**Product: a small six-axis robot arm for machine loading**

**Who needs it and why**
- Regional integrators build robot cells for small machine shops and sell them with their own service. They buy the arm from us, a specialist robot maker, and repair it on site.
- Their customers load and unload parts two shifts a day, in a mid-priced cell.

**What it must do**
- Carry 6 kg at the tool, with 812 mm reach from the base axis to the wrist centre.
- Turn at least 150° each way at the base, at 220°/s or more.
- Repeat a position within ±0.05 mm.
- Hold its pose when power fails, and let a person move it with the cabinet off.
- Stop the three main axes mechanically if the control fails.
- Bring two 4 mm air lines to the forearm.

**Limits**
- Mass up to 50 kg, so that two people can place it.
- No more than 230 mm wide anywhere, with the arm facing forward.
- No cable or hose outside the arm above its base. All lines enter at the rear of the base.
- Dust and oil mist around it.

**What it fits**
- The cell's 16 mm steel floor plate: M10 threads on a 155 mm square, and two 6 mm dowels 86 mm in front of the square's centre and 61 mm to each side.
- Tools to ISO 9409-1-31.5-4-M5.
- The cell's cabinet, which holds the servo drives: 200 V, 2200 W of motors in all.

**Service**
- An integrator changes belts and motors with hand tools, without cutting or re-pinning a wire, and sets each axis back to zero without measuring instruments.

**Volume and making**
- 800 a year. Cost matters, but not above accuracy and service.
- We are a machining and assembly shop. Our boring head stops at 100 mm diameter, and arms are built by hand.

# The design

**What the load asks of each joint**

1. **Worst pose.** The arm is stretched level with 6 kg (60 N) at the flange. With links of 390 and 390 mm, a 40 mm elbow offset and 75 mm from wrist centre to flange, the payload alone asks 60 × 0.857 = 51 N·m of J2 and 60 × 0.467 = 28 N·m of J3. With the arm's own weight I estimate 121 and 44 N·m. The payload brings J5 60 × 0.075 = 4.5 N·m with the hand level, and J4 as much with the hand turned level to the side.

2. **Reach.** 30 + 390 + √(390² + 40²) = 812 mm.

**Accuracy settles the reducers**

3. **Strain-wave units at all six joints.** A planetary box with one arcminute of play moves the wrist 812 × 0.00029 = 0.24 mm, more than twice the 0.1 mm band that ±0.05 mm allows. Each strain-wave unit brings its own crossed-roller bearing.

| Joint | Motor | Total ratio | Rated / peak, N·m |
|---|---|---|---|
| J1 | 750 W | 100 | 67 / 157 |
| J2 | 750 W | 121 | 137 / 330 |
| J3 | 400 W | 100 | 67 / 157 |
| J4 | 150 W | 100 | 19 / 43 |
| J5 | 100 W | 100 | 16 / 37 |
| J6 | 50 W | 50 | 5.4 / 18 |

The motors add up to 2200 W. J2's reducer is 120:1, and its motor turns with the arm, which adds one. J1's drive lifts no weight. A crash at full speed and reach brings about 143 J, the drive's push included (estimate). So the inertia is at most 2 × 143 / 4.36² = 15 kg·m², and the peak torque reaches full speed within 0.42 s.

4. **Tilt.** J2's peak of 330 N·m tips J1's bearing, so J1 gets the type rated for 580. J4 gets one rated for 187, above J3's peak of 157.

**Getting the lines through the joints**

5. **Forks at J2, J3 and J5: drive on the right, cables on the left.** An arm hung from one side would need a hollow reducer and an offset motor at all three. With a fork, the reducers can be closed or solid-shafted, and the left cheek carries a ball bearing on a hollow stub with a bore of 88, 46 or 23 mm.

6. **Hollow reducers at J1 and J4**, where the lines run along the axis. At J1, 13 leads and tubes pass a 32 mm sleeve and fill 19% of it. Their motors stand beside the axis and drive by belt, 32:40 and 24:30, which makes 100:1 of an 80:1 unit.

7. **The harness is held on both sides of each joint it crosses**, so that only the free length between moves. At J2 it passes round the motor's tail, in a 12.5 mm ring between the 56 mm encoder and the 81 mm bore of an acetal sleeve.

**Keeping the arm narrow**

8. **The J2 motor lies inside the arm's hub.** Outside the reducer, and with the same hub, its 120 mm body would end 216 mm from the middle and make the shoulder 318 mm wide. Inside, the shoulder measures 204 mm over its covers. The motor's seat lies 92 mm below the hub's left face, too deep to machine well, so a turned adapter carries both motor and reducer output.

9. **The J3 motor lies across the upper arm, 187.5 mm below its joint, with a belt.** On the axis its 115 mm body would fill the 104 mm elbow, where the J4 drive and the harness must go.

10. **J5 and J6 motors ride in the forearm and wrist.** Shafts from the elbow would fill the J4 bore. The J6 motor weighs 0.49 kg and sits almost on the J5 axis, so it costs J5 little.

**Stopping a runaway**

11. **J1:** a mild-steel blade in the shoulder meets a hard block on the base at 171.6°, past the ±170° range. The drive's peak leaves it straight. A full-speed crash bends it about 13 mm (143 J / 13 mm = 11 kN mean), and it is replaced under the right cover.
12. **J2:** three polyurethane buffers, two in front and one behind.
13. **J3:** an M10 screw runs in a groove in the elbow and crushes a soft aluminium pad, about 60 J over 9 mm.

**Castings, covers and a 100 mm boring head**

14. **Seven housings are sand-cast in A356** with 1° of draft; the pedestal, upper arm and elbow have walls of 6 to 7 mm. A billet for the upper arm would weigh 534 × 144 × 170 mm × 2.7 = 35 kg, most of it chips. Patterns pay at 800 a year.
15. **Seats over 100 mm**, such as the 126 mm J2 reducer seat, are milled round and gauged.
16. **Covers are moulded in ABS.** The arm and forearm covers are symmetrical, so one mould serves both sides of each.
17. **Stubs are turned C45 with ground journals.** The idle bearings' outer rings slide with 0.03 mm of play, so the two sides of a fork don't fight.
18. **Each link is centred on its reducer by a pilot and clocked by a diamond pin**, so it goes back to the same angle after a repair. At J2 these act on the adapter, and a second pin clocks the adapter in the arm. Two dowels place the forearm on the neck.

**Making**
- Sand casting, then milling and paint: pedestal, shoulder, upper arm, elbow, neck, forearm, wrist.
- Injection moulding: covers, buffers, wrist bush, clamp pads.
- Laser cutting, with bends, milling or drilled and tapped holes where needed: motor plates, brackets, lids, panel, stop parts, clamps.
- Turning: adapters, stubs, sleeves, tool flange, pulleys.
- Die cutting: foam gaskets.
- Circuit board: the FR4 board behind the rear panel, where the encoder leads meet.
- Bought: servos with brakes and encoders, reducers, belts, bearings, seals, connectors, fasteners, hand-held brake-release units with batteries.

**Assembly**
1. Press the pins into the bare links, and fit plates and pulleys to the four motors that drive by belt.
2. Lower the J1 reducer into the pedestal, then fit belt and motor from below.
3. Screw on the shoulder, and fit the stop blade.
4. Screw the adapter into the upper arm, and lower the arm into its fork. Reducer from the right; output screws, motor and stub from the left.
5. Fit the elbow with its J3 drive, then the J4 drive, neck and forearm.
6. Fit the wrist, its J5 drive and the J6 unit, leads first.
7. Thread the tested harnesses plugs first and clamp them. Fit the rear panel, bottom plate and buffers, then the covers.
8. Bolt down, zero and calibrate.

**Service**
- The harness unplugs behind the rear panel, in the upper arm and in the forearm.
- Belts are tensioned by moving slotted motor plates.
- Marks on both sides of each joint take a 4 mm pin for zero; J4 takes a flat gauge.

**Check against the brief**

- 6 kg: met by estimate for holding, with the load's centre at the flange: 121 of 137 N·m at J2 and 44 of 67 at J3. A gripper that puts the centre 100 mm further out adds 6 N·m to each. That leaves J2 10 N·m on an estimate, so the links must be weighed. Mean torque over a loading cycle, and reducer life at it, are still to be worked out.
- Reach: met, 812 mm.
- Base turn and speed: ±170° met; 250°/s needs 4,170 rpm at the motor, to be tested.
- ±0.05 mm: to be tested.
- Holding and release: every motor has a spring-applied brake. J2 asks 121 / 121 = 1 N·m of its brake; holding is to be tested. The brakes of J3, J4 and J5 act through belts, so a broken belt would let the forearm or the hand drop. So the manual has these belts changed once a year, which at two shifts is about 16 × 250 = 4,000 hours, and forbids anyone to work under the forearm or hand unless they are propped. That the belts last so long is to be tested before the arm is sold. A rear socket takes 24 V to release the brakes one at a time, by way of the relay wiring in the switched-off cabinet, which must stay plugged in. With J2's brake open, up to 121 N·m pulls the arm down, so the 24 V comes from the battery of a hand-held unit packed with each arm: a switch picks one brake, and a sprung button opens it only while held down. The unit isn't in the model yet. The manual allows no other feed, and has the arm propped or slung first. The effort of moving the arm by hand is to be tested.
- Mechanical stops: fitted at J1 to J3; crash behaviour to be tested. For J2's buffers a sum must first show that they stop the arm within the 10 mm they can give.
- Air: met, two M5 ports on the forearm, fed by 4 mm tube.
- Mass: 41 kg estimated, of 50 allowed; met, to be weighed.
- Width: met, 2 × 102 = 204 mm of 230.
- Lines inside, entry at the rear: met, all through the rear panel.
- Floor plate, tool face, 200 V and 2200 W: met, with M10 on 155 mm, 6 mm dowels at 86 and ±61 mm, four M5 on 31.5 mm, and the motors listed above.
- Dust and oil mist: gaskets, O-rings and a lip seal are fitted; to be tested. Between shoulder and pedestal there is only a 1 mm gap, with the J1 reducer's own seal behind it; its maker must confirm that against oil mist, or a lip seal be added. The right shoulder cover is vented and has no gasket, since it hides only a closed reducer and the stop blade.
- Two-shift life of harness and belts: to be tested. At J2 the moving leads pass only 0.2 mm under the left cover, which must be made deeper before release; the width limit leaves room.
- Field service: met in layout, but slow in places. Zeroing takes only the pin and the gauge, both still to be added to the model. The J1 belt and motor go in from below, so the arm must be unbolted and lifted for them. The J4 belt needs the upper harness drawn back into the elbow. The J2 motor needs the lower one drawn out of its stub, and the idle bearing pulled. J2's brake comes out with it, and J3, J4 and J5 lose theirs with their belt or motor, so for each of these, everything beyond that joint must first be propped or slung.
- 800 a year: the processes suit it. Cost: not costed; quotes and assembly hours are needed first.

Still open: a J3 crash means taking out the elbow to renew a pad, which the integrators must be asked about, and at the end of a downward crash with J4 near 45° the forearm's cover can just touch the upper arm, so J3's lower stop must act sooner or the cover be cut back.

design.py (build123d, millimetres) builds the pieces and their assembly, and ends with product, the parts list, where each made piece names the folder of its shop programs. Its other words: bodies: what moves as one, the first standing still; joins: how the copies of a body hold; joints: a tree, each at 0 in the pose drawn; couples: gears, screws, belts and cables; cables: drawn only; order: each copy with the way it comes from, and how far; show: about six seconds of the product at work; stands: false if it is held, hung or bolted down; mounted: what a wall, door or bench holds; part_of: the larger machine; carries: the load of its use; yearly: how many are made in a year; spec: the ratings, loads, sizes and flows of such a product; drives: what moves each axis; tools: tool points with their payload. Part 1 of 5:

FILE: design.py
"""Six-axis industrial arm, 812 mm reach, 6 kg payload. Drives lie on its right side (-y), the harness on its left."""

import functools
import math
from collections import namedtuple

from build123d import *


# ---------------------------------------------------------------- axes and pose
J2_X, J2_Z = 30, 360
UPPER_ARM, ELBOW_OFFSET, FOREARM, HAND = 390, 40, 390, 75
LEAN, RISE = -30, 39  # upper arm from upright, forearm above level
J2_AT, J3_AT, J4_AT, J5_AT = (J2_X, J2_Z), (0, UPPER_ARM), (0, ELBOW_OFFSET), (FOREARM, 0)
J3_DOWN, J3_UP = -51, 190  # the forearm's range above square

# ---------------------------------------------------------------- shop sizes
DRAFT, COVER_DRAFT, STOCK, PRINT = 1, 2, 2, 22  # casting draft, moulding draft, machining stock, core print; upright faces lean by the draft
SLOPE = math.tan(math.radians(DRAFT))
LEAD, PRESS, FLOAT = 0.5, 0.015, 1.5  # lead-in chamfer; undersize of pin holes; room for the spring behind an idle bearing
PLAY = 0.03  # clearance of a spigot, and of an idle bearing's outer ring, which slides in its seat
# Zero marks are machined on both sides of each joint, 4 wide, and masked from paint. At J1, J2, J3, J5 and J6 the two lie in one line and take a 4 mm pin.
# At J4 the seal stands between them: there two slots in one plane, 4 deep and 16 long, take the feet of a flat 4 mm gauge, of which one is 12 longer.
MARK_W, MARK_L, MARK_HOLE, MARK_SLOT = 4, 8, 6, 16
J1_MARK, J2_MARK, J3_MARK, J5_MARK = 84, 75, 66.5, 34.5  # from the joint's axis to the pin's
RIM, RIM_BOSS = 5.5, 4.5  # rim under a cover and its screw bosses
COVER_WALL, COVER_SEAT, NOTCH = 2.5, 3, 7.2
GASKET, GASKET_GAP, GASKET_WIDTH, COVER_FOOT = 1.5, 1, 5, 5.4  # closed-cell foam, squeezed by a third when a cover stands on its feet
LIGHT, THIN, THICK, STOUT, PLATE, HEAVY_PLATE = 1.21, 1.52, 4.76, 6.35, 7.94, 15.88  # stock sheet and plate
PITCH = {2.5: 0.45, 3: 0.5, 4: 0.7, 5: 0.8, 6: 1, 8: 1.25, 10: 1.5}
CLEAR = {2.5: 2.9, 3: 3.4, 4: 4.5, 5: 5.5, 6: 6.6, 8: 9, 10: 11}
HEAD = {2.5: 4.5, 3: 5.5, 4: 7, 5: 8.5, 6: 10, 8: 13, 10: 16}
HEX = {2.5: 2, 3: 2.5, 4: 3, 5: 4, 6: 5, 8: 6, 10: 8}
WASHER = {4: (8, 0.8), 6: (11, 1.6), 8: (15, 1.6)}  # captive under the reducers' output screws: diameter, thickness
SUNK_HEAD = {3: 6.72, 5: 11.2}  # ISO 10642


def ring(pcd, count, centre=(0, 0), first=0.5):
    """Points on a bolt circle; the first lies `first` steps from the x axis."""
    turns = [math.tau * (k + first) / count for k in range(count)]
    return [(centre[0] + pcd / 2 * math.cos(t), centre[1] + pcd / 2 * math.sin(t)) for t in turns]


def polar(r, angle, centre=(0, 0)):
    return centre[0] + r * math.cos(math.radians(angle)), centre[1] + r * math.sin(math.radians(angle))


def corners(a, b, centre=(0, 0)):
    return [(centre[0] + i * a / 2, centre[1] + j * b / 2) for i, j in ((1, 1), (-1, 1), (-1, -1), (1, -1))]


# ---------------------------------------------------------------- bought drives
Servo = namedtuple("Servo", "frame corner flange pilot spigot pcd screw screws shaft shaft_l key stator brake_d brake encoder_d encoder socket")
S750 = Servo(80, 104, 8, 70, 3, 90, 5, 4, 19, 35, 6, 62, 68, 30, 56, 28, 113)
S400 = Servo(60, 80, 7, 50, 3, 70, 4, 4, 14, 30, 5, 60, 58, 30, 50, 25, 108)
S150 = Servo(40, 53, 5, 30, 2.5, 46, 4, 2, 8, 25, 3, 54, 37, 26, 37, 22, 94)
S100 = Servo(40, 53, 5, 30, 2.5, 46, 4, 2, 8, 25, 3, 42, 37, 26, 37, 22, 82)
S50 = Servo(38, 38, 0, 20, 2, 29, 3, 4, 8, 14, 3, 46, 38, 20, 38, 18, 38)  # a round servo with flying leads, since the wrist's nose has no room for a square one
END_SCREW, END_WEB = {S750: 5, S50: 3}, 2.7  # a screw in the tapped shaft end draws the web of the J2 or J6 wave generator against that end
KEY_PROUD = {3: 1.2, 5: 2, 6: 2.5}  # DIN 6885
# A power plug is too thick for an encoder's socket, and an encoder plug too wide for a power socket. Both pass every bore of the arm, so the harness is threaded with them on.
Plug = namedtuple("Plug", "width thickness")
POWER, ENCODER, TRUNK = Plug(11, 9), Plug(12, 7), Plug(40, 13)  # 2 x 3 contacts at 3 mm, 2 x 3 at 2.5 mm, 3 x 12 at 3 mm
PLUG_H, PLUG_IN, PLUG_WALL, PLUG_PITCH, BARB = 7, 6, 0.7, 14, 0.4
MATE_H, MATE_TAIL, MATE_COLLAR = 12, 4, 0.8  # a socket on a lead: what stands before its bracket, and the collar behind it
UNION_D, UNION_PITCH, UNION_HEX, UNION_NUT, UNION_L = 8, 0.75, 10, 3, 24
OUTLET, LEAD_PITCH = 10, 4.4  # the J6 motor's leads leave it this far from its axis, in a notch of its end shield, so that they lie down with a radius of 12

# Strain-wave units: flange, its screws; output, its screws and O-ring; input cover; input shaft, bore; recess in the output; key; the output's dowel hole and its radius
Reducer = namedtuple("Reducer", "d flange pcd screw screws out_d out_h out_pcd out_screw out_screws o_ring cover_d cover shaft shaft_l bore recess key pin pin_r")
R32H = Reducer(142, 12, 132, 5, 12, 100, 25, 60, 8, 8, 72, 100, 3, 45, 18.5, 36, 46, 6, 6, 44)  # hat type: bears 580 N m of tilt, and J2's peak brings 350
R32 = Reducer(126, 14, 116, 5, 12, 104, 27, 90, 6, 8, 72, 96, 9, 34, 0, 19, 0, 6, 6, 45)
R25 = Reducer(106, 12, 96, 5, 8, 86, 20, 56, 6, 8, 72, 80, 3, 14, 18, 0, 0, 5, 5, 28)
R20 = Reducer(89, 10, 81, 4, 8, 70, 16, 50, 4, 8, 60, 66, 3, 30, 15, 21, 34, 5, 4, 25)  # hat type: bears 187 N m of tilt, and J3's peak brings 130
R17F = Reducer(64, 8, 56, 3, 8, 46, 10, 28, 4, 8, 37, 40, 0, 8, 14, 0, 0, 3, 4, 7)
R14 = Reducer(56, 22, 49, 3, 8, 40, -5, 32, 2.5, 8, 18, 40, -2, 16, 0, 8, 12, 3, 4, -16)
R14_SEAMS = -7, -15  # between the rings of its case
CORD, RECESS, COLLAR = 1.5, 2, 2  # O-ring; recess; an input shaft's shoulder
# A pilot centres each link on its reducer, and a diamond pin clocks it. The pin's lands lie across the radius, so that the two never jam each other.
# Its shank is pressed into the bare link, and its head slides into the output's hole: no press force passes a reducer's bearing.
# The head lies shut in between the link and the hole's floor, so the pin can't walk out.
PIN_SHANK, PIN_LAND = {4: 3, 5: 3, 6: 4}, 1.2  # shanks by the head's diameter
PIN_IN, PIN_OUT, PIN_HOLE, PIN_LEAD, PIN_FLOOR = 6, 3, 3.3, 0.2, 10  # shank, head, an output's hole, the mouth of a link's hole, the link's floor there
BUSH_D, BUSH_L = 12, 7  # closes the J2 reducer's lid, through which the end screw goes in
Bearing = namedtuple("Bearing", "bore d width journal")  # the journals are ground m5
B6820, B6811, B6806 = Bearing(100, 125, 13, 100.025), Bearing(55, 72, 9, 55.02), Bearing(30, 42, 7, 30.015)
SEAL_D, SEAL_WIDTH = 90, 7


def flange_holes(reducer, centre=(0, 0)):
    """J3's ring is turned by half a step, so that both runs of its belt pass between the screws."""
    return ring(reducer.pcd, reducer.screws, centre, 0 if reducer is R25 else 0.5)


# ---------------------------------------------------------------- belt stages, 5 mm pitch
BELT_PITCH, PITCH_LINE, BELT_BACK = 5, 0.57, 1.7
GROOVE_R, GROOVE_DEPTH, TIP_R, TIP_SIDE = 1.6, 2.15, 0.48, 2.1  # HTD 5M gap: root radius, depth, tip radius, and its centre from the gap's middle
# Every pulley is keyed and has two set screws. The two of a stage face opposite ways, so that their flanges lie on both sides of the belt.
Pulley = namedtuple("Pulley", "teeth face flange hub_d hub bore key")
P_750 = Pulley(32, 10, 1.5, 34, 6, S750.shaft, S750.key)
P_J1 = Pulley(40, 10, 1.5, 58, 6.5, R32H.shaft, R32H.key)
P_J3 = Pulley(32, 10, 1.5, 26, 6, S400.shaft, S400.key)
P_J4 = Pulley(30, 7, 1, 42, 6.5, R20.shaft, R20.key)
P_SMALL = Pulley(24, 7, 1, 18, 5.5, S100.shaft, S100.key)
PULLEY_GAP, PULLEY_RIM = 0.5, 2.6
J1_BELT, J3_BELT, J4_BELT, J5_BELT = 300, 535, 225, 380


def belt_span(length, large, small):
    straight, step = length - (large.teeth + small.teeth) * BELT_PITCH / 2, (large.teeth - small.teeth) * BELT_PITCH / math.pi
    return (straight + math.sqrt(straight ** 2 - 2 * step ** 2)) / 4


J1_SPAN, J3_SPAN = belt_span(J1_BELT, P_J1, P_750), belt_span(J3_BELT, P_J3, P_J3)
J4_SPAN, J5_SPAN = belt_span(J4_BELT, P_J4, P_SMALL), belt_span(J5_BELT, P_SMALL, P_SMALL)
TENSION, J1_SWING = 1.5, 2.5  # slide of a motor plate each way, and of the J1 plate at its slots

# ---------------------------------------------------------------- pedestal
FOOT, FOOT_H, FOOT_R, FOOT_PAD, FOOT_RELIEF = 197, 16, 20, 43, 2
ANCHORS, ANCHOR_SEAT = corners(155, 155), 14
FLOOR_PLATE = 16  # the cell's steel plate, on which the foot stands and into which the anchor bolts go
FOOT_DOWELS = [(86, 61), (86, -61)]
COLUMN_R, COLUMN_WALL, COLUMN_TOP = 88.5, 7, 199
BOX_BACK, BOX_HALF, BOX_BOTTOM, BOX_TOP, BOX_INSIDE = -118.5, 63.5, 6, 178, -108
DECK_UNDER, J1_SEAT = 165, 173
# J1's stop: a tapered blade of mild steel hangs in the shoulder, and meets the finger of a steel block on the reducer's flange at 171.6 degrees each way.
# The drive's peak (2.7 kN) leaves it straight. Full speed and reach bring 143 J with the drive: the blade then bends 13 mm for good, at 9 to 14 kN; it has room for 220 J.
# It lies open under the right cover, and is renewed there after a crash: with the bar above its head taken out, it lifts over the pedestal's rim.
BLADE_Y, BLADE_TIP, BLADE_TIP_W, BLADE_NECK, BLADE_NECK_W, BLADE_FILLET = -57, 191, 9, 240, 18, 4
BLADE_HEAD_L, BLADE_HEAD_H, BLADE_BAR_H, BLADE_CORNER, BLADE_PLAY, BLADE_THROAT, BLADE_SWING = 84, 18, 10, 6.5, 0.25, 17, 29
BLADE_TOP = BLADE_NECK + BLADE_HEAD_H
BLADE_SCREWS, BLADE_BAR_SCREW = [(x, BLADE_NECK + BLADE_HEAD_H / 2) for x in (-26, 26)], (0, BLADE_TOP + BLADE_BAR_H / 2)
STOP_W, STOP_BASE, STOP_H, STOP_FINGER = 16, 5, 14.3, 8
STOP_SCREWS = ring(R32H.pcd, R32H.screws)[1:5]
J1_FLANGE_SCREWS = [spot for spot in ring(R32H.pcd, R32H.screws) if spot not in STOP_SCREWS]
J1_BELT_ANGLE = 190
J1_MOTOR = polar(J1_SPAN, J1_BELT_ANGLE)
# The J1 motor plate swings about its far screw. The two near ones and the eye for a spring balance are reached through the rear window.
J1_MOTOR_Z, J1_PLATE_SCREWS, J1_PLATE_EYE = 128, [(-88, 38), (-45, 44), (-8, -58)], (-67, 39)
SPACER_AT, SPACER_L, BASE_EARTH = (26, -57), 50, (36, 46)
BOSS_Z, DECK_BOSSES = J1_MOTOR_Z + STOUT, [*J1_PLATE_SCREWS, SPACER_AT, BASE_EARTH]
BOTTOM_R, BOTTOM_SCREWS = 92, ring(173, 6, first=0.5)[:2] + ring(173, 6, first=0.5)[4:] + [(-114, 30), (-114, -30)]
PANEL_W, PANEL_H, PANEL_Z, WINDOW_W, WINDOW_H = 121, 168, 92, 94, 140
PANEL_SCREWS = corners(108, 154, (0, PANEL_Z))
PANEL_IN, PANEL_OUT = BOX_BACK, BOX_BACK - STOUT  # thick enough for an air fitting from each side
CONNECTOR_AT, CONNECTOR_W, CONNECTOR_L = (28, 103), 43, 93
CONNECTOR_HOLES, CONNECTOR_CUT = corners(32, 103), (35, 85)  # heavy connector, size 16B
CONNECTOR_SCREWS = [(CONNECTOR_AT[0] + u, CONNECTOR_AT[1] + v) for u, v in CONNECTOR_HOLES]
EARTH_BAR_AT, EARTH_BAR, EARTH_BAR_SCREWS = (0, 126), (8, 66, 7), [(0, -28), (0, 28)]
EARTH_TERMINALS = [5.5 * (k - 3.5) for k in range(8)]
CONNECTOR_H, HOOD_H, HOOD_TAPER, HOOD_RIB_W, HOOD_RIB_H, GLAND_PITCH = 27, 67, (5, 19), 5, 1.2, 32
AIR_PORTS, SOCKET_AT, SOCKET_D = [(-38, 142), (-14, 142)], (-28, 108), 12
BOARD_W, BOARD_H, BOARD_R, BOARD_T, BOARD_Z, STANDOFF = 84, 32, 2, 1.6, 41, 10
BOARD_HOLES, BOARD_FACE = corners(BOARD_W - 8, BOARD_H - 8), PANEL_OUT + STANDOFF + BOARD_T
ENCODER_SOCKETS, RIBBON_SOCKET, CELL_SOCKET, SOCKET_H = [(u, v) for v in (-9, 0, 9) for u in (8, 25)], (-8, 0), (-27, 8), 6
CELL_D, CELL_L, CELL_AT = 14.5, 42, (-21, 84)
Clip = namedtuple("Clip", "d arm screw")  # P-clips: bore, from its middle to the screw
CELL_CLIP, BASE_CLIP, ELBOW_CLIP = Clip(CELL_D, 13, 3), Clip(17, 18, 5), Clip(14, 15, 4)
FOREARM_CLIP, WRIST_CLIP = Clip(10, 11, 3), Clip(8, 10, 3)
CLIP_W, CLIP_TAB, LUG_T, LUG_L, LUG_Z = 10, 2, 0.8, 14, 2.1
TRUNK_X, TRUNK_AT = -66, (38, 91)  # the motors' common plug, in the channel beside the J1 motor
# Angles that carry sockets: width, screws in the foot, and the places (across, height) of power sockets, encoder sockets and air unions
Bracket = namedtuple("Bracket", "width height screws power encoder air")
BRACKET_FOOT, BRACKET_CORNER, LOW_ROW, HIGH_ROW, COLUMNS = 14, 3, 10.5, 21.5, [k * PLUG_PITCH for k in (-1.5, 0.5, 1.5)]
ARM_BRACKET = Bracket(60, 28, [(9, -24), (9, 24)], [(v, LOW_ROW) for v in COLUMNS], [(v, HIGH_ROW) for v in COLUMNS], [(-PLUG_PITCH / 2, h) for h in (LOW_ROW, HIGH_ROW)])
LANE_BRACKET = Bracket(31, 17.5, [(9, -9), (9, 9)], [(-PLUG_PITCH / 2, LOW_ROW)], [(PLUG_PITCH / 2, LOW_ROW)], [])

# ---------------------------------------------------------------- shoulder
SHOULDER_Z, BLOCK_HALF, BLOCK_SIDE, SKIRT_R = 200, 67, 91, 86
HUB_R, HUB_HALF, FORK_GAP = 72, 62, 1.5
BACK_R, BACK_Z, THROAT_R, THROAT_Z = 200, 280, 25, 283
SADDLE, SADDLE_HOLE, LID_BACK, LID_HALF, LID_SCREWS = 271, 78, -46, 48, corners(76, 82)
LIP_W, LIP_H = 48, 8  # the lid's lip, between the front buffers
J1_FACE = J1_SEAT + R32H.flange + R32H.out_h
SHOULDER_FLOOR, BLADE_WALL = J1_FACE + 8, 10
J2_SEAT, J2_BEARING_Y, LEFT_WALL, LEFT_SEAT, LEFT_EDGE = -73, 65.5, 77, 84, 227
SHOULDER_COVER, CREASE_Z, CREASE_RUN, RIGHT_SEAT = 102, 293, 12, -LEFT_SEAT
LEFT_SCREWS = [(J2_X, J2_Z + 66.4), (-61.3, 269), (-49, 232), (49, 232), (61.3, 269)]
LEFT_COVER_HOLES = [(-x, z) for x, z in LEFT_SCREWS]
MARK_END, MARK_PAD = 80, 16  # J2's zero groove parts a pad on the shoulder into two ribs; the arm has a lug as wide
COVER_PEGS, PEG_D, PEG_L, PEG_TIGHT = [(-45, 212), (45, 212)], 4.2, 6, 0.1
COVER_VENTS, COVER_VENT_D = [(J2_X - 15, 300), (J2_X + 15, 300)], 2.5
# J2's buffers stand on ledges, with their tops sloped to the arm. It meets them 2 degrees past its range, and can press them 10 mm before metal.
BUFFER_W, BUFFER_H, BUFFER_T, BUFFER_RISE, BUFFER_GRIP, BUFFER_Y, BUFFER_SEAT = 34, 24, 26, 5, 20, 43, 52
BUFFER_ROWS = ("+X", 1, (-BUFFER_Y, BUFFER_Y), 270), ("-X", -1, (-BUFFER_Y,), 273)
BUFFER_HOLES, BUFFER_CELLS = [(-7.5, -6), (7.5, -6)], [(-10, 6), (0, 6), (10, 6)]
# A clamp's pad has a groove for each lead, lower than the lead by the squeeze: in 50 Shore A that presses each with about 20 N, and bows the bridge by 0.15.
CLAMP_SPAN, CLAMP_H, CLAMP_W, CLAMP_SCREW, CLAMP_TIP, CLAMP_T, CLAMP_PAD, CLAMP_SQUEEZE, CLAMP_SPACE = 56, 6.5, PLATE, 38.5, 5, 4.5, 5, 0.7, 0.3
WIRES = {"power 2": 5, "encoder 2": 3.5, "power 3": 5, "encoder 3": 3.5, "power 4": 4, "encoder 4": 3.5, "air 1": 4, "air 2": 4, "power 5": 4, "encoder 5": 3.5, "power 6": 4, "encoder 6": 3.5, "earth": 2.5}
SHOULDER_CLAMP, SHOULDER_CLAMP_Y, SHOULDER_EARTH, SHOULDER_EARTH_Y = (0, 284), LEFT_WALL, (47, 270), 79

# ---------------------------------------------------------------- upper arm: z along it from J2
BEAM = [(20, 65, 61), (45, 59.5, 61), (75, 55, 59), (110, 52, 56), (145, 51, 56), (180, 51.3, 61), (210, 51.3, 65), (240, 46, 65), (262, 40, 65)]  # z, half depth, half width
BEAM_WALL, BEAM_EDGE, CROTCH_R = 6, 8, 54
J3_MOTOR = (0, UPPER_ARM - J3_SPAN)
CHEEK_LOW_R, CHEEK_TOP_R, WAIST_R, WAIST_Z, WAIST = 50, 64, 400, 270, 51
CHEEK_FLOOR, CHEEK_RIM, ARM_COVER = 61.5, 85, 98
FEED_RIB_D, FEED_RIBS = 32, [(k * 50, J3_MOTOR[1] + 8) for k in (-1, 1)]  # half-round ribs beside the J3 motor, through which the right cheek is fed as it freezes
CHEEK_BLEND = [(54, 18), (58, 11), (65, 5), (78, 0)]  # y, and how far the cheek's foot runs down the beam there
ARM_SCREWS = [(r * i, z + r * j) for z, r, up in ((UPPER_ARM, 58.3, 1), (J3_MOTOR[1], 44.3, -1)) for i, j in ((1, 0), (0, up), (-1, 0))]
ADAPTER_D, ADAPTER_BODY, ADAPTER_PCD, ADAPTER_SEAT, ADAPTER_FLANGE = 133, 112, 123, -50, 6
J2_FACE, J2_MOTOR_Y = J2_SEAT + R32.out_h, -30
J2_STUB_D, J2_STUB_PILOT, J2_STUB_PCD, J2_STUB_SEAT, J2_STUB_BORE, J2_STUB_COLLAR = 123, 106, 116, 53, 88, 108
ADAPTER_PIN, ADAPTER_PIN_AT = 4, (ADAPTER_PCD / 2, 0)
SLEEVE_WALL, J2_SLEEVE_WALL, J2_SLEEVE_L, J2_SLEEVE_PILOT = 1.5, 2, 12, 2.5
J2_SLEEVE_D, J2_SLEEVE_FLANGE, J2_SLEEVE_SCREWS = 106, 2.5, ring(94, 3, first=0.75)
# Three ties hold the harness to the J2 sleeve, on the side away from the arm; each is drawn tight round four or five leads.
TIE_Y, TIE_W, TIE_T, TIE_HOLE, TIE_BUNDLE, TIE_TURNS = 72, 3.6, 1.1, 4, 8, (-28, 0, 28)
ARM_EARTH, ARM_EARTH_Y, ARM_BRACKET_Z, ARM_BRACKET_Y = (-36, 264), 67, 253, 64
J3_PLATE_SCREWS, ARM_CLAMP, ARM_CLAMP_Y = [(-18, 245), (18, 245)], (0, 305), 66
VENT = (15, 324)  # a tapped hole in the left cheek, closed by a plug
J3_STUB_D, J3_STUB_PILOT, J3_STUB_PCD, J3_STUB_BORE, J3_STUB_FLANGE = 90, 74, 82, 46, 5
# J3's stop: the tip of a screw through the left cheek runs in a groove in the elbow's side, and meets a pad of soft aluminium 2.5 degrees past each end of the range.
# The groove ends where the elbow's side is widest, behind 12 mm of wall or more. The drive's peak and the weight (3.8 kN) leave a pad as it is.
# Full speed brings 60 J with the drive and the fall: the pad's two waists are then upset by 9 mm, at 5 to 9 kN, and it is renewed. The screw bears 10 kN.
J3_STOP_R, J3_STOP_ANGLE, J3_STOP_SCREW, J3_STOP_TOP, J3_OVERRUN = 52.5, 315, 10, 79, 2.5
J3_GROOVE_W, J3_GROOVE_FLOOR, J3_PAD_W, J3_PAD_ARC, J3_PAD_WAIST, J3_PAD_NOTCHES = 11.6, 43, 11.3, 40, 6.5, [(3.5, 18), (21, 35.5)]
J3_STOP_AT, J3_PAD_LEAD = polar(J3_STOP_R, J3_STOP_ANGLE, J3_AT), J3_OVERRUN + math.degrees(math.asin(J3_STOP_SCREW / 2 / J3_STOP_R)) + J3_PAD_ARC
J3_PADS = J3_STOP_ANGLE - J3_UP - J3_PAD_LEAD, J3_STOP_ANGLE - J3_DOWN + J3_PAD_LEAD  # the groove's ends, where the pads' tails are screwed down
J3_PAD_SCREWS = [polar(J3_STOP_R, angle) for angle in J3_PADS]

# ---------------------------------------------------------------- elbow: x along the forearm from J3
ELBOW_R, ELBOW_HALF, ELBOW_SIDE, ELBOW_WALL = 62, 52, 50, 6
ELBOW_BACK, ELBOW_FRONT, ELBOW_TOP, ELBOW_BOTTOM, ELBOW_REAR_TOP = -62, 70, 87, -58, 75
NOSE_D, NOSE_X = 96, 78
J3_FACE = -CHEEK_FLOOR + R25.out_h
J4_SEAT, J4_MOTOR_X, SMALL_PLATE_SCREWS = 56, 21, [(-16, -28), (16, -28)]
J4_MOTOR = (0, ELBOW_OFFSET - J4_SPAN)
TOP_PADS, TOP_PAD_H, TOP_PAD_HOLES = (-36, 50), 4, 29
LIFT_AT, LIFT_THREAD = (TOP_PADS[0], 0), 8  # for the eye bolt by which the folded arm is lifted
ELBOW_LEFT, ELBOW_BOSS_X, ELBOW_CLIP_AT, ELBOW_EARTH = 38, -46, (31, 38), (-31, 44)
CHIN, CHIN_AT, CHIN_ANGLE, CHIN_HALF = (30, 22), (44, -36), 42, 24  # the boss under the nose
ELBOW_COVER, ELBOW_SCREWS = -96, corners(86, 112, (0, 7))

# ---------------------------------------------------------------- neck and forearm: x from the J3 axis, on the J4 line
J4_FACE = J4_SEAT + R20.flange + R20.out_h
NECK = [(77, 77.5, 77.5, 38.5), (100, 82, 80, 33), (125, 89, 83.5, 23), (148, 97, 87, 14), (164, 98.5, 88.5, 13)]  # x, width, height, corner
NECK_ROOT, NECK_END, NECK_SEAT = 79, 162, 150
NECK_MARK, NECK_MARK_FLOOR = 87, 35
NECK_SCREWS, NECK_DOWELS = corners(74, 64), [(-41.5, 0), (41.5, 0)]
FORE_HALF, FORE_TAPER, FORE_CROWN, FORE_NOSE, FORE_SIDE, FORE_FLOOR, FORE_COVER = 45.5, 300, 600, 42, 50, 39, 65
SLOT_X, SLOT_R, FORE_VENT = 330, 12, (352, -24)
FOREARM_CLIP_AT, FOREARM_CLIP_Y = (192, -FOREARM_CLIP.arm), -FOREARM_CLIP.d / 2 - 1
LANE_Y, LANE_Z, FORE_EARTH, FORE_EARTH_Y = 50, -21, (226, 32), 42  # the J6 leads' lane under the left cover, and the earth stud
LANE_BRACKET_X, LANE_BRACKET_Y, WRIST_CLIP_AT, WRIST_CLIP_Y = 311, 42, (340, LANE_Z - WRIST_CLIP.arm), LANE_Y - WRIST_CLIP.d / 2 - 1
FORE_SCREWS = [(169, 40.2), (169, -40.2), (267, 40.2), (267, -40.2), (FOREARM + 37, 0)]
PAD_X, PAD_L, PAD_W, PAD_TOP, PAD_PORTS = 200, 30, 62, 48.5, [(200, -12), (200, 12)]
J5_MOTOR, J5_MOTOR_Y = (FOREARM - J5_SPAN, 0), -36
J5_PLATE_SCREWS = [(J5_MOTOR[0] + v, u) for u, v in SMALL_PLATE_SCREWS]
J5_STUB_D, J5_STUB_PILOT, J5_STUB_PCD, J5_STUB_BORE, J5_STUB_FLANGE = 60, 44, 52, 23, 3

# ---------------------------------------------------------------- wrist: x from the wrist centre
WRIST_R, WRIST_HALF, WRIST_FRONT, TAIL_D, TAIL_X = 36, 31, 38, 50, -53
J5_FACE = -FORE_FLOOR + R17F.out_h
J6_SEAT, J6_PILOT = 44, 43
J6_FACE = J6_SEAT + R14.flange + R14.out_h
TOOL_D, TOOL_PCD, TOOL_RECESS, TOOL_RECESS_DEPTH, TOOL_PIN = 40, 31.5, 20, 6, 5  # ISO 9409-1-31.5-4-M5; the spigot stands 6 clear of the reducer's screw heads
# The idle bearing lies flush. Behind it a wave washer stands on a shim, and the shim shuts the bush's flange in its recess.
SHIM, WRIST_BUSH_D, WRIST_BUSH_FLANGE, WRIST_BUSH_L, DRIVER_WAY = 0.5, 39.5, 2, 15.5, 37
J5_BEARING_FLOOR = WRIST_HALF - B6806.width - FLOAT - SHIM
WRIST_BUSH_Y, LEAD_SLOT_W, LEAD_SLOT_ROOF = J5_BEARING_FLOOR - WRIST_BUSH_FLANGE, 10.5, 25
LEDGE_GAP_W, LEDGE_GAP_BACK, LEDGE_GAP_DEPTH = 13, -20.3, 1.5

# ---------------------------------------------------------------- drawing aids
SHEETS = {"X": Plane.YZ, "Y": Plane.XZ, "Z": Plane.XY}


def way(up):
    """The unit vector of "+X", "-Y" and so on."""
    return Vector(*[(up[1] == name) * (1 if up[0] == "+" else -1) for name in "XYZ"])


def plane_at(up, level):
    """The plane square to `up` at that coordinate; its own axes are the piece's other two, in order."""
    return Plane(way("+" + up[1]) * level, SHEETS[up[1]].x_dir, SHEETS[up[1]].z_dir)


def seat(up, level, spot=(0, 0), x_dir=None):
    """The place of a round piece that stands at `spot` on that plane, with its z along `up`."""
    plane = plane_at(up, level)
    return Location(Plane(plane.from_local_coords(spot), x_dir or plane.x_dir, way(up)))


def seats(up, level, spots):
    return [seat(up, level, spot) for spot in spots]


def upward(face):
    return face if face.normal_at().Z > 0 else -face


def wrap(*wheels, inset=0):
    """The face inside a band laid anticlockwise round circles (x, y, r); r < 0 is a hollow curve, r = 0 a corner."""
    runs, wheels = [], [(x, y, r and r - inset) for x, y, r in wheels]
    for (ax, ay, ar), (bx, by, br) in zip(wheels, wheels[1:] + wheels[:1]):
        out = math.atan2(by - ay, bx - ax) - math.acos((ar - br) / math.hypot(bx - ax, by - ay))
        runs.append(Edge.make_line(*[(x + r * math.cos(out), y + r * math.sin(out)) for x, y, r in ((ax, ay, ar), (bx, by, br))]))
    arcs = [Edge.make_tangent_arc(a @ 1, a % 1, b @ 0) for a, b in zip(runs, runs[1:] + runs[:1]) if (a @ 1 - b @ 0).length > 1e-6]
    return upward(Face(Wire(runs + arcs)))


def oblong(a0, a1, b0, b1, r=0):
    return wrap((a1 - r, b0 + r, r), (a1 - r, b1 - r, r), (a0 + r, b1 - r, r), (a0 + r, b0 + r, r))


def centred(a, b, r=0, at=(0, 0)):
    return oblong(at[0] - a / 2, at[0] + a / 2, at[1] - b / 2, at[1] + b / 2, r)


def disc(d, at=(0, 0)):
    return Face(Wire.make_circle(d / 2, Plane((*at, 0))))


def arc_slot(r, width, start, sweep):
    with BuildSketch() as shape:
        SlotArc(Edge.make_circle(r, start_angle=start, end_angle=start + sweep), width)
    return upward(shape.face())


def sector(inner, outer, start, end):
    arcs = [Edge.make_circle(r, start_angle=start, end_angle=end) for r in (inner, outer)]
    return upward(Face(Wire([*arcs, *[Edge.make_line(arcs[0] @ k, arcs[1] @ k) for k in (0, 1)]])))


def blended(plus, minus=(), r=0):
    """One face from several, with its sharp corners rounded."""
    with BuildSketch() as shape:
        add(plus)
        if minus:
            add(minus, mode=Mode.SUBTRACT)
        meeting = {v: [e.tangent_at(Vector(v)) for e in shape.edges() if v in e.vertices()] for v in shape.vertices()}
        sharp = [v for v, ways in meeting.items() if len(ways) == 2 and abs(ways[0].dot(ways[1])) < 0.999]
        if r and sharp:
            fillet(sharp, r)
    return upward(shape.face())


def prism(face, up, start, end, draft=0, edge=0):
    """The face drawn from one level to another along `up`, narrowing by the draft, its far edge rounded."""
    plane, run = plane_at(up, start), Vector(0, 0, abs(end - start))
    solid = Solid.extrude_taper(face, run, draft) if draft else Solid.extrude(face, run)
    if edge:
        solid = solid.fillet(edge, solid.faces().sort_by(Axis.Z)[-1].edges())
    return plane * (solid if plane.z_dir.dot(way("+" + up[1])) * (end - start) > 0 else solid.mirror(Plane.XY))


def parted(face, half, edge=0):
    """A side profile drawn both ways from the parting plane y = 0, with draft."""
    return prism(face, "+Y", 0, half, DRAFT, edge).fuse(prism(face, "-Y", 0, -half, DRAFT, edge))


def rod(d, up, start, end, at=(0, 0), draft=0, edge=0):
    return prism(disc(d, at), up, start, end, draft, edge)


def spun(profile, at=Location()):
    """A solid of revolution about z from points (r, z)."""
    return at * Solid.revolve(Face(Wire.make_polygon([(r, 0, z) for r, z in profile])), 360, Axis.Z)


def broken(profile):
    """A turned profile whose points (r, z, c) have a chamfer c."""
    points = []
    for before, here, after in zip(profile[-1:] + profile[:-1], profile, profile[1:] + profile[:1]):
        corner = Vector(*here[:2])
        points += [tuple(corner + (Vector(*other[:2]) - corner).normalized() * here[2])[:2] for other in (before, after)] if any(here[2:]) else [here[:2]]
    return points


def rimmed(inside, screws):
    """The pocket inside a rim that carries a cover, with a boss at each screw."""
    return blended([inside], [disc(2 * RIM_BOSS, spot) for spot in screws], 3)


# ---------------------------------------------------------------- machined features
# `up` is the side that the tool comes from; levels are the piece's own coordinate along that axis.
Cut = namedtuple("Cut", "kind name up top floor shape size through lead", defaults=(0, False, 0))


class Machining:
    """Cuts features in the part that is being built, and keeps their list."""

    def __init__(self, builder):
        self.builder, self.cuts = builder, []

    def remove(self, cut, solids):
        self.cuts.append(cut)
        add(solids, mode=Mode.SUBTRACT)

    def round_cut(self, cut, profile):
        self.remove(cut, [spun(profile, place) for place in seats(cut.up, cut.top, cut.shape)])

    def face_off(self, name, up, top, floor, outline):
        self.remove(Cut("face", name, up, top, floor, outline), prism(outline, up, floor, top))

    def pocket(self, name, up, top, floor, outline, through=False):
        self.remove(Cut("pocket", name, up, top, floor, outline, 0, through), prism(outline, up, floor, top))

    def bore(self, name, up, top, floor, d, at=(0, 0), through=False, fit=True, lead=LEAD):
        """A fit is bored H7 and has a lead-in."""
        r, depth, lead = d / 2, abs(top - floor), lead * fit
        mouth = [(r + lead, 0), (r, -lead)] if lead else [(r, 0)]
        self.round_cut(Cut("seat" if fit else "bore", name, up, top, floor, [at], d, through, lead), [(0, 0), *mouth, (r, -depth), (0, -depth)])

    def spot_face(self, name, up, top, floor, d, spots):
        depth = abs(top - floor)
        self.round_cut(Cut("spot face", name, up, top, floor, spots, d), [(0, 0), (d / 2, 0), (d / 2, -depth), (0, -depth)])

    def drill(self, name, up, top, floor, d, spots, through=True):
        depth = abs(top - floor)
        self.round_cut(Cut("drill", name, up, top, floor, spots, d, through), [(0, 0), (d / 2, 0), (d / 2, -depth), (0, -depth - 0.3 * d)])

    def ream(self, name, up, top, floor, d, spots, through=False, lead=0.3):
        r, depth, pilot = d / 2, abs(top - floor), round(d) / 2 - 0.1
        mouth = [(r + lead, 0), (r, -lead)] if lead else [(r, 0)]
        profile = [(0, 0), *mouth, (r, -depth), (pilot, -depth), (pilot, -depth - 1), (0, -depth - 1 - 0.6 * pilot)]
        self.round_cut(Cut("ream", name, up, top, floor, spots, d, through, lead), profile)

    def tap(self, name, up, top, floor, size, spots, through=False):
        r, core = size / 2, (size - PITCH[size]) / 2
        depth = abs(top - floor) + through * 2 * PITCH[size]
        drilled = depth + 2 * PITCH[size]
        profile = [(0, 0), (r, 0), (r, -depth), (core, -depth), (core, -drilled), (0, -drilled - 0.6 * core)]
        self.round_cut(Cut("tap", name, up, top, floor, spots, size, through), profile)

    def countersink(self, name, up, top, d, spots):
        self.round_cut(Cut("countersink", name, up, top, top, spots, d), [(0, 0), (d / 2, 0), (0, -d / 2)])

    def back_face(self, name, up, level, d, at, bore):
        """The inner face of a fork's cheek, cut from behind by a disc that passes through the cheek's bore."""
        self.round_cut(Cut("back face", name, up, level, level - STOCK * way(up).Y, [at], d, bore), [(0, 0), (d / 2, 0), (d / 2, -STOCK), (0, -STOCK)])

    def undercut(self, name, up, top, floor, d, spots):
        self.round_cut(Cut("undercut", name, up, top, floor, spots, d), [(0, 0), (d / 2, 0), (d / 2, floor - top), (0, floor - top)])

    def mark(self, up, top, floor, start, end):
        self.pocket("zero mark", up, top, floor, wrap((*start, MARK_W / 2), (*end, MARK_W / 2)))

    def zero_hole(self, up, top, floor, spot, through=False):
        self.ream("zero pin", up, top, floor, MARK_W + PRESS, [spot], through, lead=0)

    def pin_hole(self, name, up, top, floor, head, spot):
        self.ream(name, up, top, floor, PIN_SHANK[head] - PRESS, [spot], True, PIN_LEAD)

    def dowel(self, up, face, reducer):
        """The press hole for the pin that enters a reducer's output; it runs through, so that the pin can be driven out."""
        self.pin_hole("output dowel", up, face, face - PIN_FLOOR * sum(way(up)), reducer.pin, (reducer.pin_r, 0))

    def finished(self):
        part = self.builder.part
        part.cuts = self.cuts
        return part


# ================================================================ castings
# Each has an outer body, a core with its prints, and the features that are machined in it.
def pedestal_plan(radius, back, half, r=0):
    return blended([disc(2 * radius), oblong(back, 0, -half, half)], r=r)


def window(margin=0):
    return centred(WINDOW_W + 2 * margin, WINDOW_H + 2 * margin, 8 + margin, (0, PANEL_Z))


@functools.cache
def pedestal_outer():
    parting = BOX_BOTTOM - STOCK
    with BuildPart() as body:
        box = prism(oblong(BOX_BACK - 5, 0, -BOX_HALF, BOX_HALF), "+Z", parting, BOX_TOP, DRAFT)
        add([rod(2 * COLUMN_R, "+Z", parting, COLUMN_TOP + STOCK, draft=DRAFT), box.fillet(8, box.edges().filter_by(Axis.X).group_by(Axis.Z)[-1])])
        fillet([e for e in body.edges() if parting + 1 < e.center().Z < BOX_TOP + 1 and -COLUMN_R < e.center().X < -BOX_HALF / 2 and e.geom_type != GeomType.LINE], 7)
        foot = centred(FOOT, FOOT, FOOT_R)
        add([prism(foot, "+Z", parting, FOOT_H, DRAFT, 4), prism(foot, "-Z", parting, -STOCK, DRAFT)])
        add(rod(2 * COLUMN_R + 8, "+Z", FOOT_H - 1, FOOT_H + 4) - Solid.make_torus(COLUMN_R + 4, 4.4, Plane.XY.offset(FOOT_H + 4.2)))
    return body.part


@functools.cache
def pedestal_core():
    parting, top = BOX_BOTTOM - STOCK, COLUMN_TOP + STOCK
    with BuildPart() as core:
        plan = pedestal_plan(COLUMN_R - COLUMN_WALL, BOX_INSIDE - 1, BOX_HALF - COLUMN_WALL, 8)
        add([prism(plan, "+Z", parting, DECK_UNDER, DRAFT, 4), prism(plan, "-Z", parting, -PRINT, 3)])
        add([rod(15, "-Z", DECK_UNDER + 1, BOSS_Z - STOCK, spot, DRAFT) for spot in DECK_BOSSES], mode=Mode.SUBTRACT)
        add(rod(R32H.cover_d - 2 * STOCK, "+Z", DECK_UNDER - 1, top))
        add([rod(156, "-Z", top, J1_SEAT + STOCK, draft=DRAFT, edge=3), rod(156, "+Z", top, top + PRINT, draft=3)])
        add(prism(window(), "-X", -100, BOX_BACK - 8))
        add(prism(centred(40, WINDOW_W + 14, 0, (BOX_BACK - 12, 0)), "+Z", parting, BOX_TOP - 8, DRAFT) - pedestal_outer())
    return core.part


@functools.cache
def make_pedestal():
    with BuildPart() as part:
        cut = Machining(part)
        add(pedestal_outer())
        add(pedestal_core(), mode=Mode.SUBTRACT)
        cut.face_off("foot", "-Z", -STOCK, 0, centred(FOOT + 2, FOOT + 2))
        cut.pocket("relief between the pads", "-Z", 0, FOOT_RELIEF, blended([centred(FOOT + 18, FOOT - 2 * FOOT_PAD), centred(FOOT - 2 * FOOT_PAD, FOOT + 18)], r=8.5))
        cut.pocket("bottom plate seat", "-Z", 0, BOX_BOTTOM, pedestal_plan(BOTTOM_R + 1, BOX_BACK - 15, BOX_HALF + 3, 8.5))
        cut.drill("anchor holes", "-Z", 0, FOOT_H, CLEAR[10], ANCHORS)
        cut.ream("foot dowels", "-Z", 0, 8, 6, FOOT_DOWELS)
        cut.tap("bottom plate", "-Z", BOX_BOTTOM, BOX_BOTTOM + 6, 3, BOTTOM_SCREWS)
        cut.spot_face("deck bosses", "-Z", J1_MOTOR_Z, BOSS_Z, 16, DECK_BOSSES)
        cut.tap("deck bosses", "-Z", BOSS_Z, BOSS_Z + 11, 5, DECK_BOSSES)
        cut.face_off("column top", "+Z", COLUMN_TOP + STOCK, COLUMN_TOP, disc(2 * COLUMN_R))
        cut.bore("reducer face", "+Z", J1_SEAT + STOCK, J1_SEAT, R32H.d + 4, fit=False)
        cut.bore("reducer pilot", "+Z", J1_SEAT, DECK_UNDER, R32H.cover_d, through=True)
        cut.tap("reducer", "+Z", J1_SEAT, DECK_UNDER, R32H.screw, ring(R32H.pcd, R32H.screws), through=True)
        cut.mark("+Z", COLUMN_TOP, COLUMN_TOP - MARK_L, (J1_MARK, 0), (COLUMN_R + 3, 0))
        cut.spot_face("anchor heads", "+Z", FOOT_H + 2, ANCHOR_SEAT, 21, ANCHORS)
        cut.face_off("panel face", "-X", BOX_BACK - 6, BOX_BACK, oblong(-BOX_HALF - 1, BOX_HALF + 1, 0, BOX_TOP + 1))
        cut.pocket("gasket recess", "-X", BOX_BACK, BOX_BACK + GASKET_GAP, window(GASKET_WIDTH))
        cut.tap("panel", "-X", BOX_BACK, BOX_BACK + 7, 4, PANEL_SCREWS)
    return cut.finished()


def clamp_bar(at, floor, top):
    return prism(centred(2 * BLOCK_HALF, CLAMP_W + 1, 0, at), "+Y", floor, top + STOCK, 3)


def clamp_seat(cut, at, top):
    cut.pocket("clamp seat", "+Y", top + STOCK, top, centred(2 * CLAMP_SCREW + 12, CLAMP_W + 5, 5, at))
    cut.tap("clamp", "+Y", top, top - 8, 3, [(at[0] + k * CLAMP_SCREW, at[1]) for k in (-1, 1)])


def fork_stock(d, inner, at):
    """The stock on a fork's two running faces."""
    return [rod(d, up, sign * (inner - STOCK), sign * (inner + 1), at) for sign, up in ((1, "+Y"), (-1, "-Y"))]


def shoulder_profile(bottom, inset=0):
    """The cheek's outline above a level, set in from the parting line."""
    half = BLOCK_HALF - inset
    whole = wrap((half, 180, 0), (BLOCK_HALF + THROAT_R, THROAT_Z, -THROAT_R), (*J2_AT, HUB_R), (BACK_R - BLOCK_HALF, BACK_Z, BACK_R), (-half, 180, 0), inset=inset)
    return blended([whole], [oblong(-100, 120, 0, bottom)])


def blade_seat(play=0):
    """The outline of the blade's head and the bar above it."""
    half = BLADE_HEAD_L / 2 + play
    return oblong(-half, half, BLADE_NECK - play, BLADE_TOP + BLADE_BAR_H + play, BLADE_CORNER + play)


def blade_room(stock=0):
    """The pocket's walls take the crash from the blade's head, with 70 MPa. It opens downward to let the blade bend."""
    throat, swing, r = BLADE_THROAT - stock, BLADE_SWING - BLADE_CORNER, BLADE_CORNER - stock
    below = wrap((swing, BLADE_TIP, r), (throat, BLADE_NECK + 5, 0), (-throat, BLADE_NECK + 5, 0), (-swing, BLADE_TIP, r))
    return blended([blade_seat(BLADE_PLAY - stock), below], r=2 + stock)


@functools.cache
def shoulder_outer():
    with BuildPart() as body:
        profile = shoulder_profile(SHOULDER_Z - 15)
        add([prism(profile, "+Y", 0, BLOCK_SIDE + STOCK, DRAFT, 7), prism(profile, "-Y", 0, RIGHT_SEAT - STOCK, DRAFT, STOCK)])
        add([rod(2 * SKIRT_R + 1, "+Z", SHOULDER_Z - 10, 224, draft=DRAFT, edge=8), rod(2 * SKIRT_R - 18, "+Z", 220, 240, draft=12, edge=7)])
        add(parted(oblong(-120, 120, SHOULDER_Z - 2 * STOCK, 450), 100), mode=Mode.INTERSECT)
        add(prism(centred(MARK_PAD, 14, 2, (J2_X, J2_Z + HUB_R - 1.5)), "-Y", 0, -MARK_END, DRAFT / 2, 1))
        add(prism(blade_room(STOCK), "+Y", RIGHT_SEAT - 2 * STOCK, BLADE_Y - STOCK, 3, 2), mode=Mode.SUBTRACT)
    return body.part


@functools.cache
def shoulder_core():
    inner, side = HUB_HALF + FORK_GAP, BLOCK_SIDE + STOCK
    with BuildPart() as core:
        room = wrap((51, SHOULDER_Z + 15, 6), (51, 240, 6), (28, SADDLE - 12, 6), (-28, SADDLE - 12, 6), (-51, 240, 6), (-51, SHOULDER_Z + 15, 6))
        add(prism(room, "-Y", LEFT_WALL - 7, BLADE_Y + BLADE_WALL, edge=5))
        add([rod(R32H.out_d + 16, "+Z", SHOULDER_Z, SHOULDER_FLOOR + STOCK, edge=4), rod(12, "+Y", BLADE_Y, BLADE_Y + 16, BLADE_BAR_SCREW, edge=2)], mode=Mode.SUBTRACT)
        gap = parted(oblong(-BLOCK_HALF - PRINT, J2_X + HUB_R + PRINT, SADDLE + 1.6, J2_Z + HUB_R + PRINT), inner)
        add(gap.cut(*fork_stock(2 * HUB_R + 2, inner, J2_AT)))
        add(rod(SADDLE_HOLE, "+Z", SADDLE - 16, SADDLE + 4))
        cavity = shoulder_profile(LEFT_EDGE + 10, 10)
        add([prism(cavity, "+Y", side, LEFT_WALL, edge=2.5) - clamp_bar(SHOULDER_CLAMP, LEFT_WALL, SHOULDER_CLAMP_Y), prism(cavity, "+Y", side, side + PRINT, 3)])
        add(rod(12, "+Y", LEFT_WALL - 1, SHOULDER_EARTH_Y + STOCK, SHOULDER_EARTH, 3), mode=Mode.SUBTRACT)
        add(prism(oblong(-48, 48, LEFT_EDGE + 13, SADDLE - 6, 6), "+Y", LEFT_WALL - 10, LEFT_WALL + 4))
        add(rod(B6820.d - 8, "+Y", inner - STOCK - 1, LEFT_WALL + 4, J2_AT))
        add(rod(R32.out_d - 2, "-Y", STOCK + 1 - inner, J2_SEAT - 4, J2_AT))
        right = RIGHT_SEAT - STOCK
        add([rod(R32.d - 5, "+Y", right, J2_SEAT - STOCK, J2_AT, DRAFT, 3), rod(R32.d - 5, "-Y", right, right - PRINT, J2_AT, 3)])
    return core.part

@functools.cache
def make_shoulder():
    inner, side = HUB_HALF + FORK_GAP, BLOCK_SIDE + STOCK
    whole = oblong(-BLOCK_HALF, J2_X + HUB_R, SHOULDER_Z - 5, J2_Z + HUB_R)
    with BuildPart() as part:
        cut = Machining(part)
        add(shoulder_outer())
        add(shoulder_core(), mode=Mode.SUBTRACT)
        cut.face_off("underside", "-Z", SHOULDER_Z - 5, SHOULDER_Z, centred(2 * SKIRT_R + 4, 2 * side + 2))
        cut.bore("J1 output pilot", "-Z", SHOULDER_Z, J1_FACE, R32H.out_d)
        cut.bore("cable way", "-Z", J1_FACE, SHOULDER_FLOOR + STOCK, R32H.bore + 2, through=True, fit=False)
        cut.drill("J1 output screws", "-Z", J1_FACE, SHOULDER_FLOOR + STOCK, CLEAR[R32H.out_screw], ring(R32H.out_pcd, R32H.out_screws))
        cut.dowel("-Z", J1_FACE, R32H)
        cut.mark("-Z", SHOULDER_Z, SHOULDER_Z + MARK_L, (J1_MARK, 0), (COLUMN_R + 3, 0))
        cut.face_off("right cover seat", "-Y", RIGHT_SEAT - STOCK - 1, RIGHT_SEAT, whole)
        cut.bore("J2 reducer seat", "-Y", RIGHT_SEAT, J2_SEAT, R32.d, J2_AT)
        cut.bore("J2 output way", "-Y", J2_SEAT, STOCK - inner, R32.out_d + 2, J2_AT, through=True, fit=False)
        cut.back_face("right running face", "-Y", -inner, 2 * HUB_R + 4, J2_AT, R32.out_d + 2)
        cut.tap("J2 reducer", "-Y", J2_SEAT, -inner, R32.screw, ring(R32.pcd, R32.screws, J2_AT), through=True)
        cut.drill("cover pegs", "-Y", RIGHT_SEAT, RIGHT_SEAT + PEG_L + 1, PEG_D, COVER_PEGS, through=False)
        cut.pocket("stop blade's room", "-Y", RIGHT_SEAT, BLADE_Y, blade_room())
        cut.tap("stop blade", "-Y", BLADE_Y, BLADE_Y + BLADE_WALL, 6, BLADE_SCREWS, through=True)
        cut.tap("blade bar", "-Y", BLADE_Y, BLADE_Y + 10.5, 4, [BLADE_BAR_SCREW])
        cut.face_off("left cheek", "+Y", side, BLOCK_SIDE, whole)
        cut.pocket("left cover seat", "+Y", BLOCK_SIDE, LEFT_SEAT, oblong(-BLOCK_HALF - 10, J2_X + HUB_R + 3, LEFT_EDGE, J2_Z + HUB_R + 3, 8.5))
        cut.bore("idle bearing seat", "+Y", LEFT_SEAT, inner - STOCK, B6820.d + PLAY, J2_AT, through=True)
        cut.back_face("left running face", "+Y", inner, 2 * HUB_R + 4, J2_AT, R32.out_d + 2)
        clamp_seat(cut, SHOULDER_CLAMP, SHOULDER_CLAMP_Y)
        cut.spot_face("earth boss", "+Y", SHOULDER_EARTH_Y + STOCK, SHOULDER_EARTH_Y, 14, [SHOULDER_EARTH])
        cut.tap("earth", "+Y", SHOULDER_EARTH_Y, SHOULDER_EARTH_Y - 9, 5, [SHOULDER_EARTH])
        cut.tap("left cover", "+Y", LEFT_SEAT, LEFT_SEAT - 7.5, 3, LEFT_SCREWS)
        cut.pocket("lid seat", "+Z", SADDLE + 3, SADDLE, oblong(LID_BACK - 0.5, BLOCK_HALF + 10, -LID_HALF - 0.5, LID_HALF + 0.5, 8.5))
        cut.tap("lid", "+Z", SADDLE, SADDLE - 6, 3, LID_SCREWS)
        cut.mark("+Z", J2_Z + J2_MARK + 3, J2_Z + J2_MARK - MARK_W / 2 - 0.1, (J2_X, 2 - inner), (J2_X, -MARK_END - 2))
        cut.spot_face("J1 output screw heads", "+Z", SHOULDER_FLOOR + 2, SHOULDER_FLOOR, WASHER[R32H.out_screw][0] + 0.5, ring(R32H.out_pcd, R32H.out_screws))
        for up, sign, blocks, z in BUFFER_ROWS:
            for y in blocks:
                cut.pocket("buffer seat", up, sign * (BLOCK_HALF + 1), sign * BUFFER_SEAT, oblong(y - BUFFER_W / 2 - 1.5, y + BUFFER_W / 2 + 1.5, z - BUFFER_H / 2, SADDLE + 8, 4))
            cut.tap("buffers", up, sign * BUFFER_SEAT, sign * (BUFFER_SEAT - 11), 5, [(y + u, z + v) for y in blocks for u, v in BUFFER_HOLES])
    return cut.finished()


def cheek_profile(inset=0):
    return wrap((*J3_MOTOR, CHEEK_LOW_R), (WAIST + WAIST_R, WAIST_Z, -WAIST_R), (*J3_AT, CHEEK_TOP_R), (-WAIST - WAIST_R, WAIST_Z, -WAIST_R), inset=inset)


def bracket_seat(bracket, margin):
    """What lies under a bracket's foot."""
    return oblong(-margin, BRACKET_FOOT + margin, -bracket.width / 2 - margin, bracket.width / 2 + margin, 3 + margin)


def arm_bracket_seat(margin):
    return Pos(0, ARM_BRACKET_Z) * Rot(0, 0, -90) * bracket_seat(ARM_BRACKET, margin)


def beam(rows, wall=0):
    """The arm's beam, lofted through sections whose front and back are crowned."""
    sections = []
    for z, depth, width in rows:
        a, b, r = depth - wall, width - wall, BEAM_EDGE - wall / 2
        crown = (a - r - 1.8, b - r, r)
        shape = wrap((a, 0, 0), crown, (-crown[0], crown[1], r), (-a, 0, 0), (-crown[0], -crown[1], r), (crown[0], -crown[1], r))
        sections.append((Pos(0, 0, z) * shape).outer_wire())
    return Solid.make_loft(sections)


@functools.cache
def upper_arm_outer():
    inner, rim = ELBOW_HALF + FORK_GAP, CHEEK_RIM + STOCK
    with BuildPart() as body:
        add(parted(disc(2 * HUB_R), HUB_HALF + STOCK))
        add(beam(BEAM))
        cheek = cheek_profile((inner - 6) * SLOPE)
        add([prism(cheek, "+Y", inner - 6, rim, DRAFT), prism(cheek, "-Y", 6 - inner, -rim, DRAFT)])
        for side in (-1, 1):
            add(Solid.make_loft([(plane_at("+Y", side * y) * disc(2 * CHEEK_LOW_R - 6, (0, J3_MOTOR[1] - run))).outer_wire() for y, run in CHEEK_BLEND]))
        add(prism(centred(MARK_PAD, 24, 3, (0, HUB_R)), "-Y", -50, 0.5 - HUB_HALF, DRAFT))
        add(prism(wrap((0, UPPER_ARM + J3_MARK, 5), (0, UPPER_ARM + J3_MARK - 9, 8)), "-Y", 6 - inner, -inner - 10, DRAFT, 1))  # for J3's zero pin
    return body.part


@functools.cache
def upper_arm_core():
    inner, rim, side = ELBOW_HALF + FORK_GAP, CHEEK_RIM + STOCK, HUB_HALF + STOCK
    with BuildPart() as core:
        add(beam([(z, depth, min(width, 56)) for z, depth, width in BEAM[:6]] + [(J3_MOTOR[1] + 4, 50, 53)], BEAM_WALL))
        add([rod(2 * HUB_R - 4, "+Y", -side, -35, edge=3), rod(2 * HUB_R - 16, "-Y", side, 41, edge=3)], mode=Mode.SUBTRACT)
        add(prism(oblong(-42, 42, J3_MOTOR[1] - 40, J3_MOTOR[1] + 47, 36), "+Y", -47, 47))
        add([rod(FEED_RIB_D, "+Y", -inner, inner, at) for at in FEED_RIBS], mode=Mode.SUBTRACT)
        add(spun(broken([(0, -side - PRINT), (52, -side - PRINT), (53.5, -side), (53.5, -38), (65, -34, 3), (65, 38, 3), (50.5, 42), (50.5, side), (49, side + PRINT), (0, side + PRINT)]), seat("+Y", 0)))
        gap = parted(oblong(-CHEEK_TOP_R - PRINT, CHEEK_TOP_R + PRINT, J3_MOTOR[1] + 19, UPPER_ARM + CHEEK_TOP_R + PRINT), inner)
        add(gap.cut(parted(disc(2 * CROTCH_R, J3_MOTOR), inner + 1) & beam(BEAM), *fork_stock(2 * ELBOW_R, inner, J3_AT)))
        inside = cheek_profile(CHEEK_RIM * SLOPE + RIM)
        cavity = rimmed(inside, ARM_SCREWS)
        for sign, up, bore in ((1, "+Y", J3_STUB_PILOT), (-1, "-Y", R25.out_d + 2)):
            add(prism(cavity, up, sign * rim, sign * (CHEEK_FLOOR + STOCK), edge=2.5) - clamp_bar(ARM_CLAMP, CHEEK_FLOOR, ARM_CLAMP_Y))
            add(prism(inside, up, sign * rim, sign * (rim + PRINT), 3))
            add(rod(bore - 2 * STOCK, up, sign * (inner - STOCK - 1), sign * (CHEEK_FLOOR + 4), J3_AT))
        stop_boss = wrap((*J3_STOP_AT, 11), (*polar(CHEEK_TOP_R + 8, J3_STOP_ANGLE + 10, J3_AT), 14))
        add([prism(stop_boss, "+Y", CHEEK_FLOOR, J3_STOP_TOP + STOCK, 3), rod(13, "+Y", CHEEK_FLOOR, ARM_EARTH_Y + STOCK, ARM_EARTH, 3)], mode=Mode.SUBTRACT)
        add(prism(arm_bracket_seat(-1), "+Y", CHEEK_FLOOR, ARM_BRACKET_Y + STOCK, 3), mode=Mode.SUBTRACT)
        add(prism(centred(72, 70, 24, (0, J3_MOTOR[1] - 2)), "+Y", 40, CHEEK_FLOOR + 4))
        add(prism(centred(S400.frame - 1, S400.frame + 1, 10, J3_MOTOR), "-Y", -40, -CHEEK_FLOOR - 4))
    return core.part
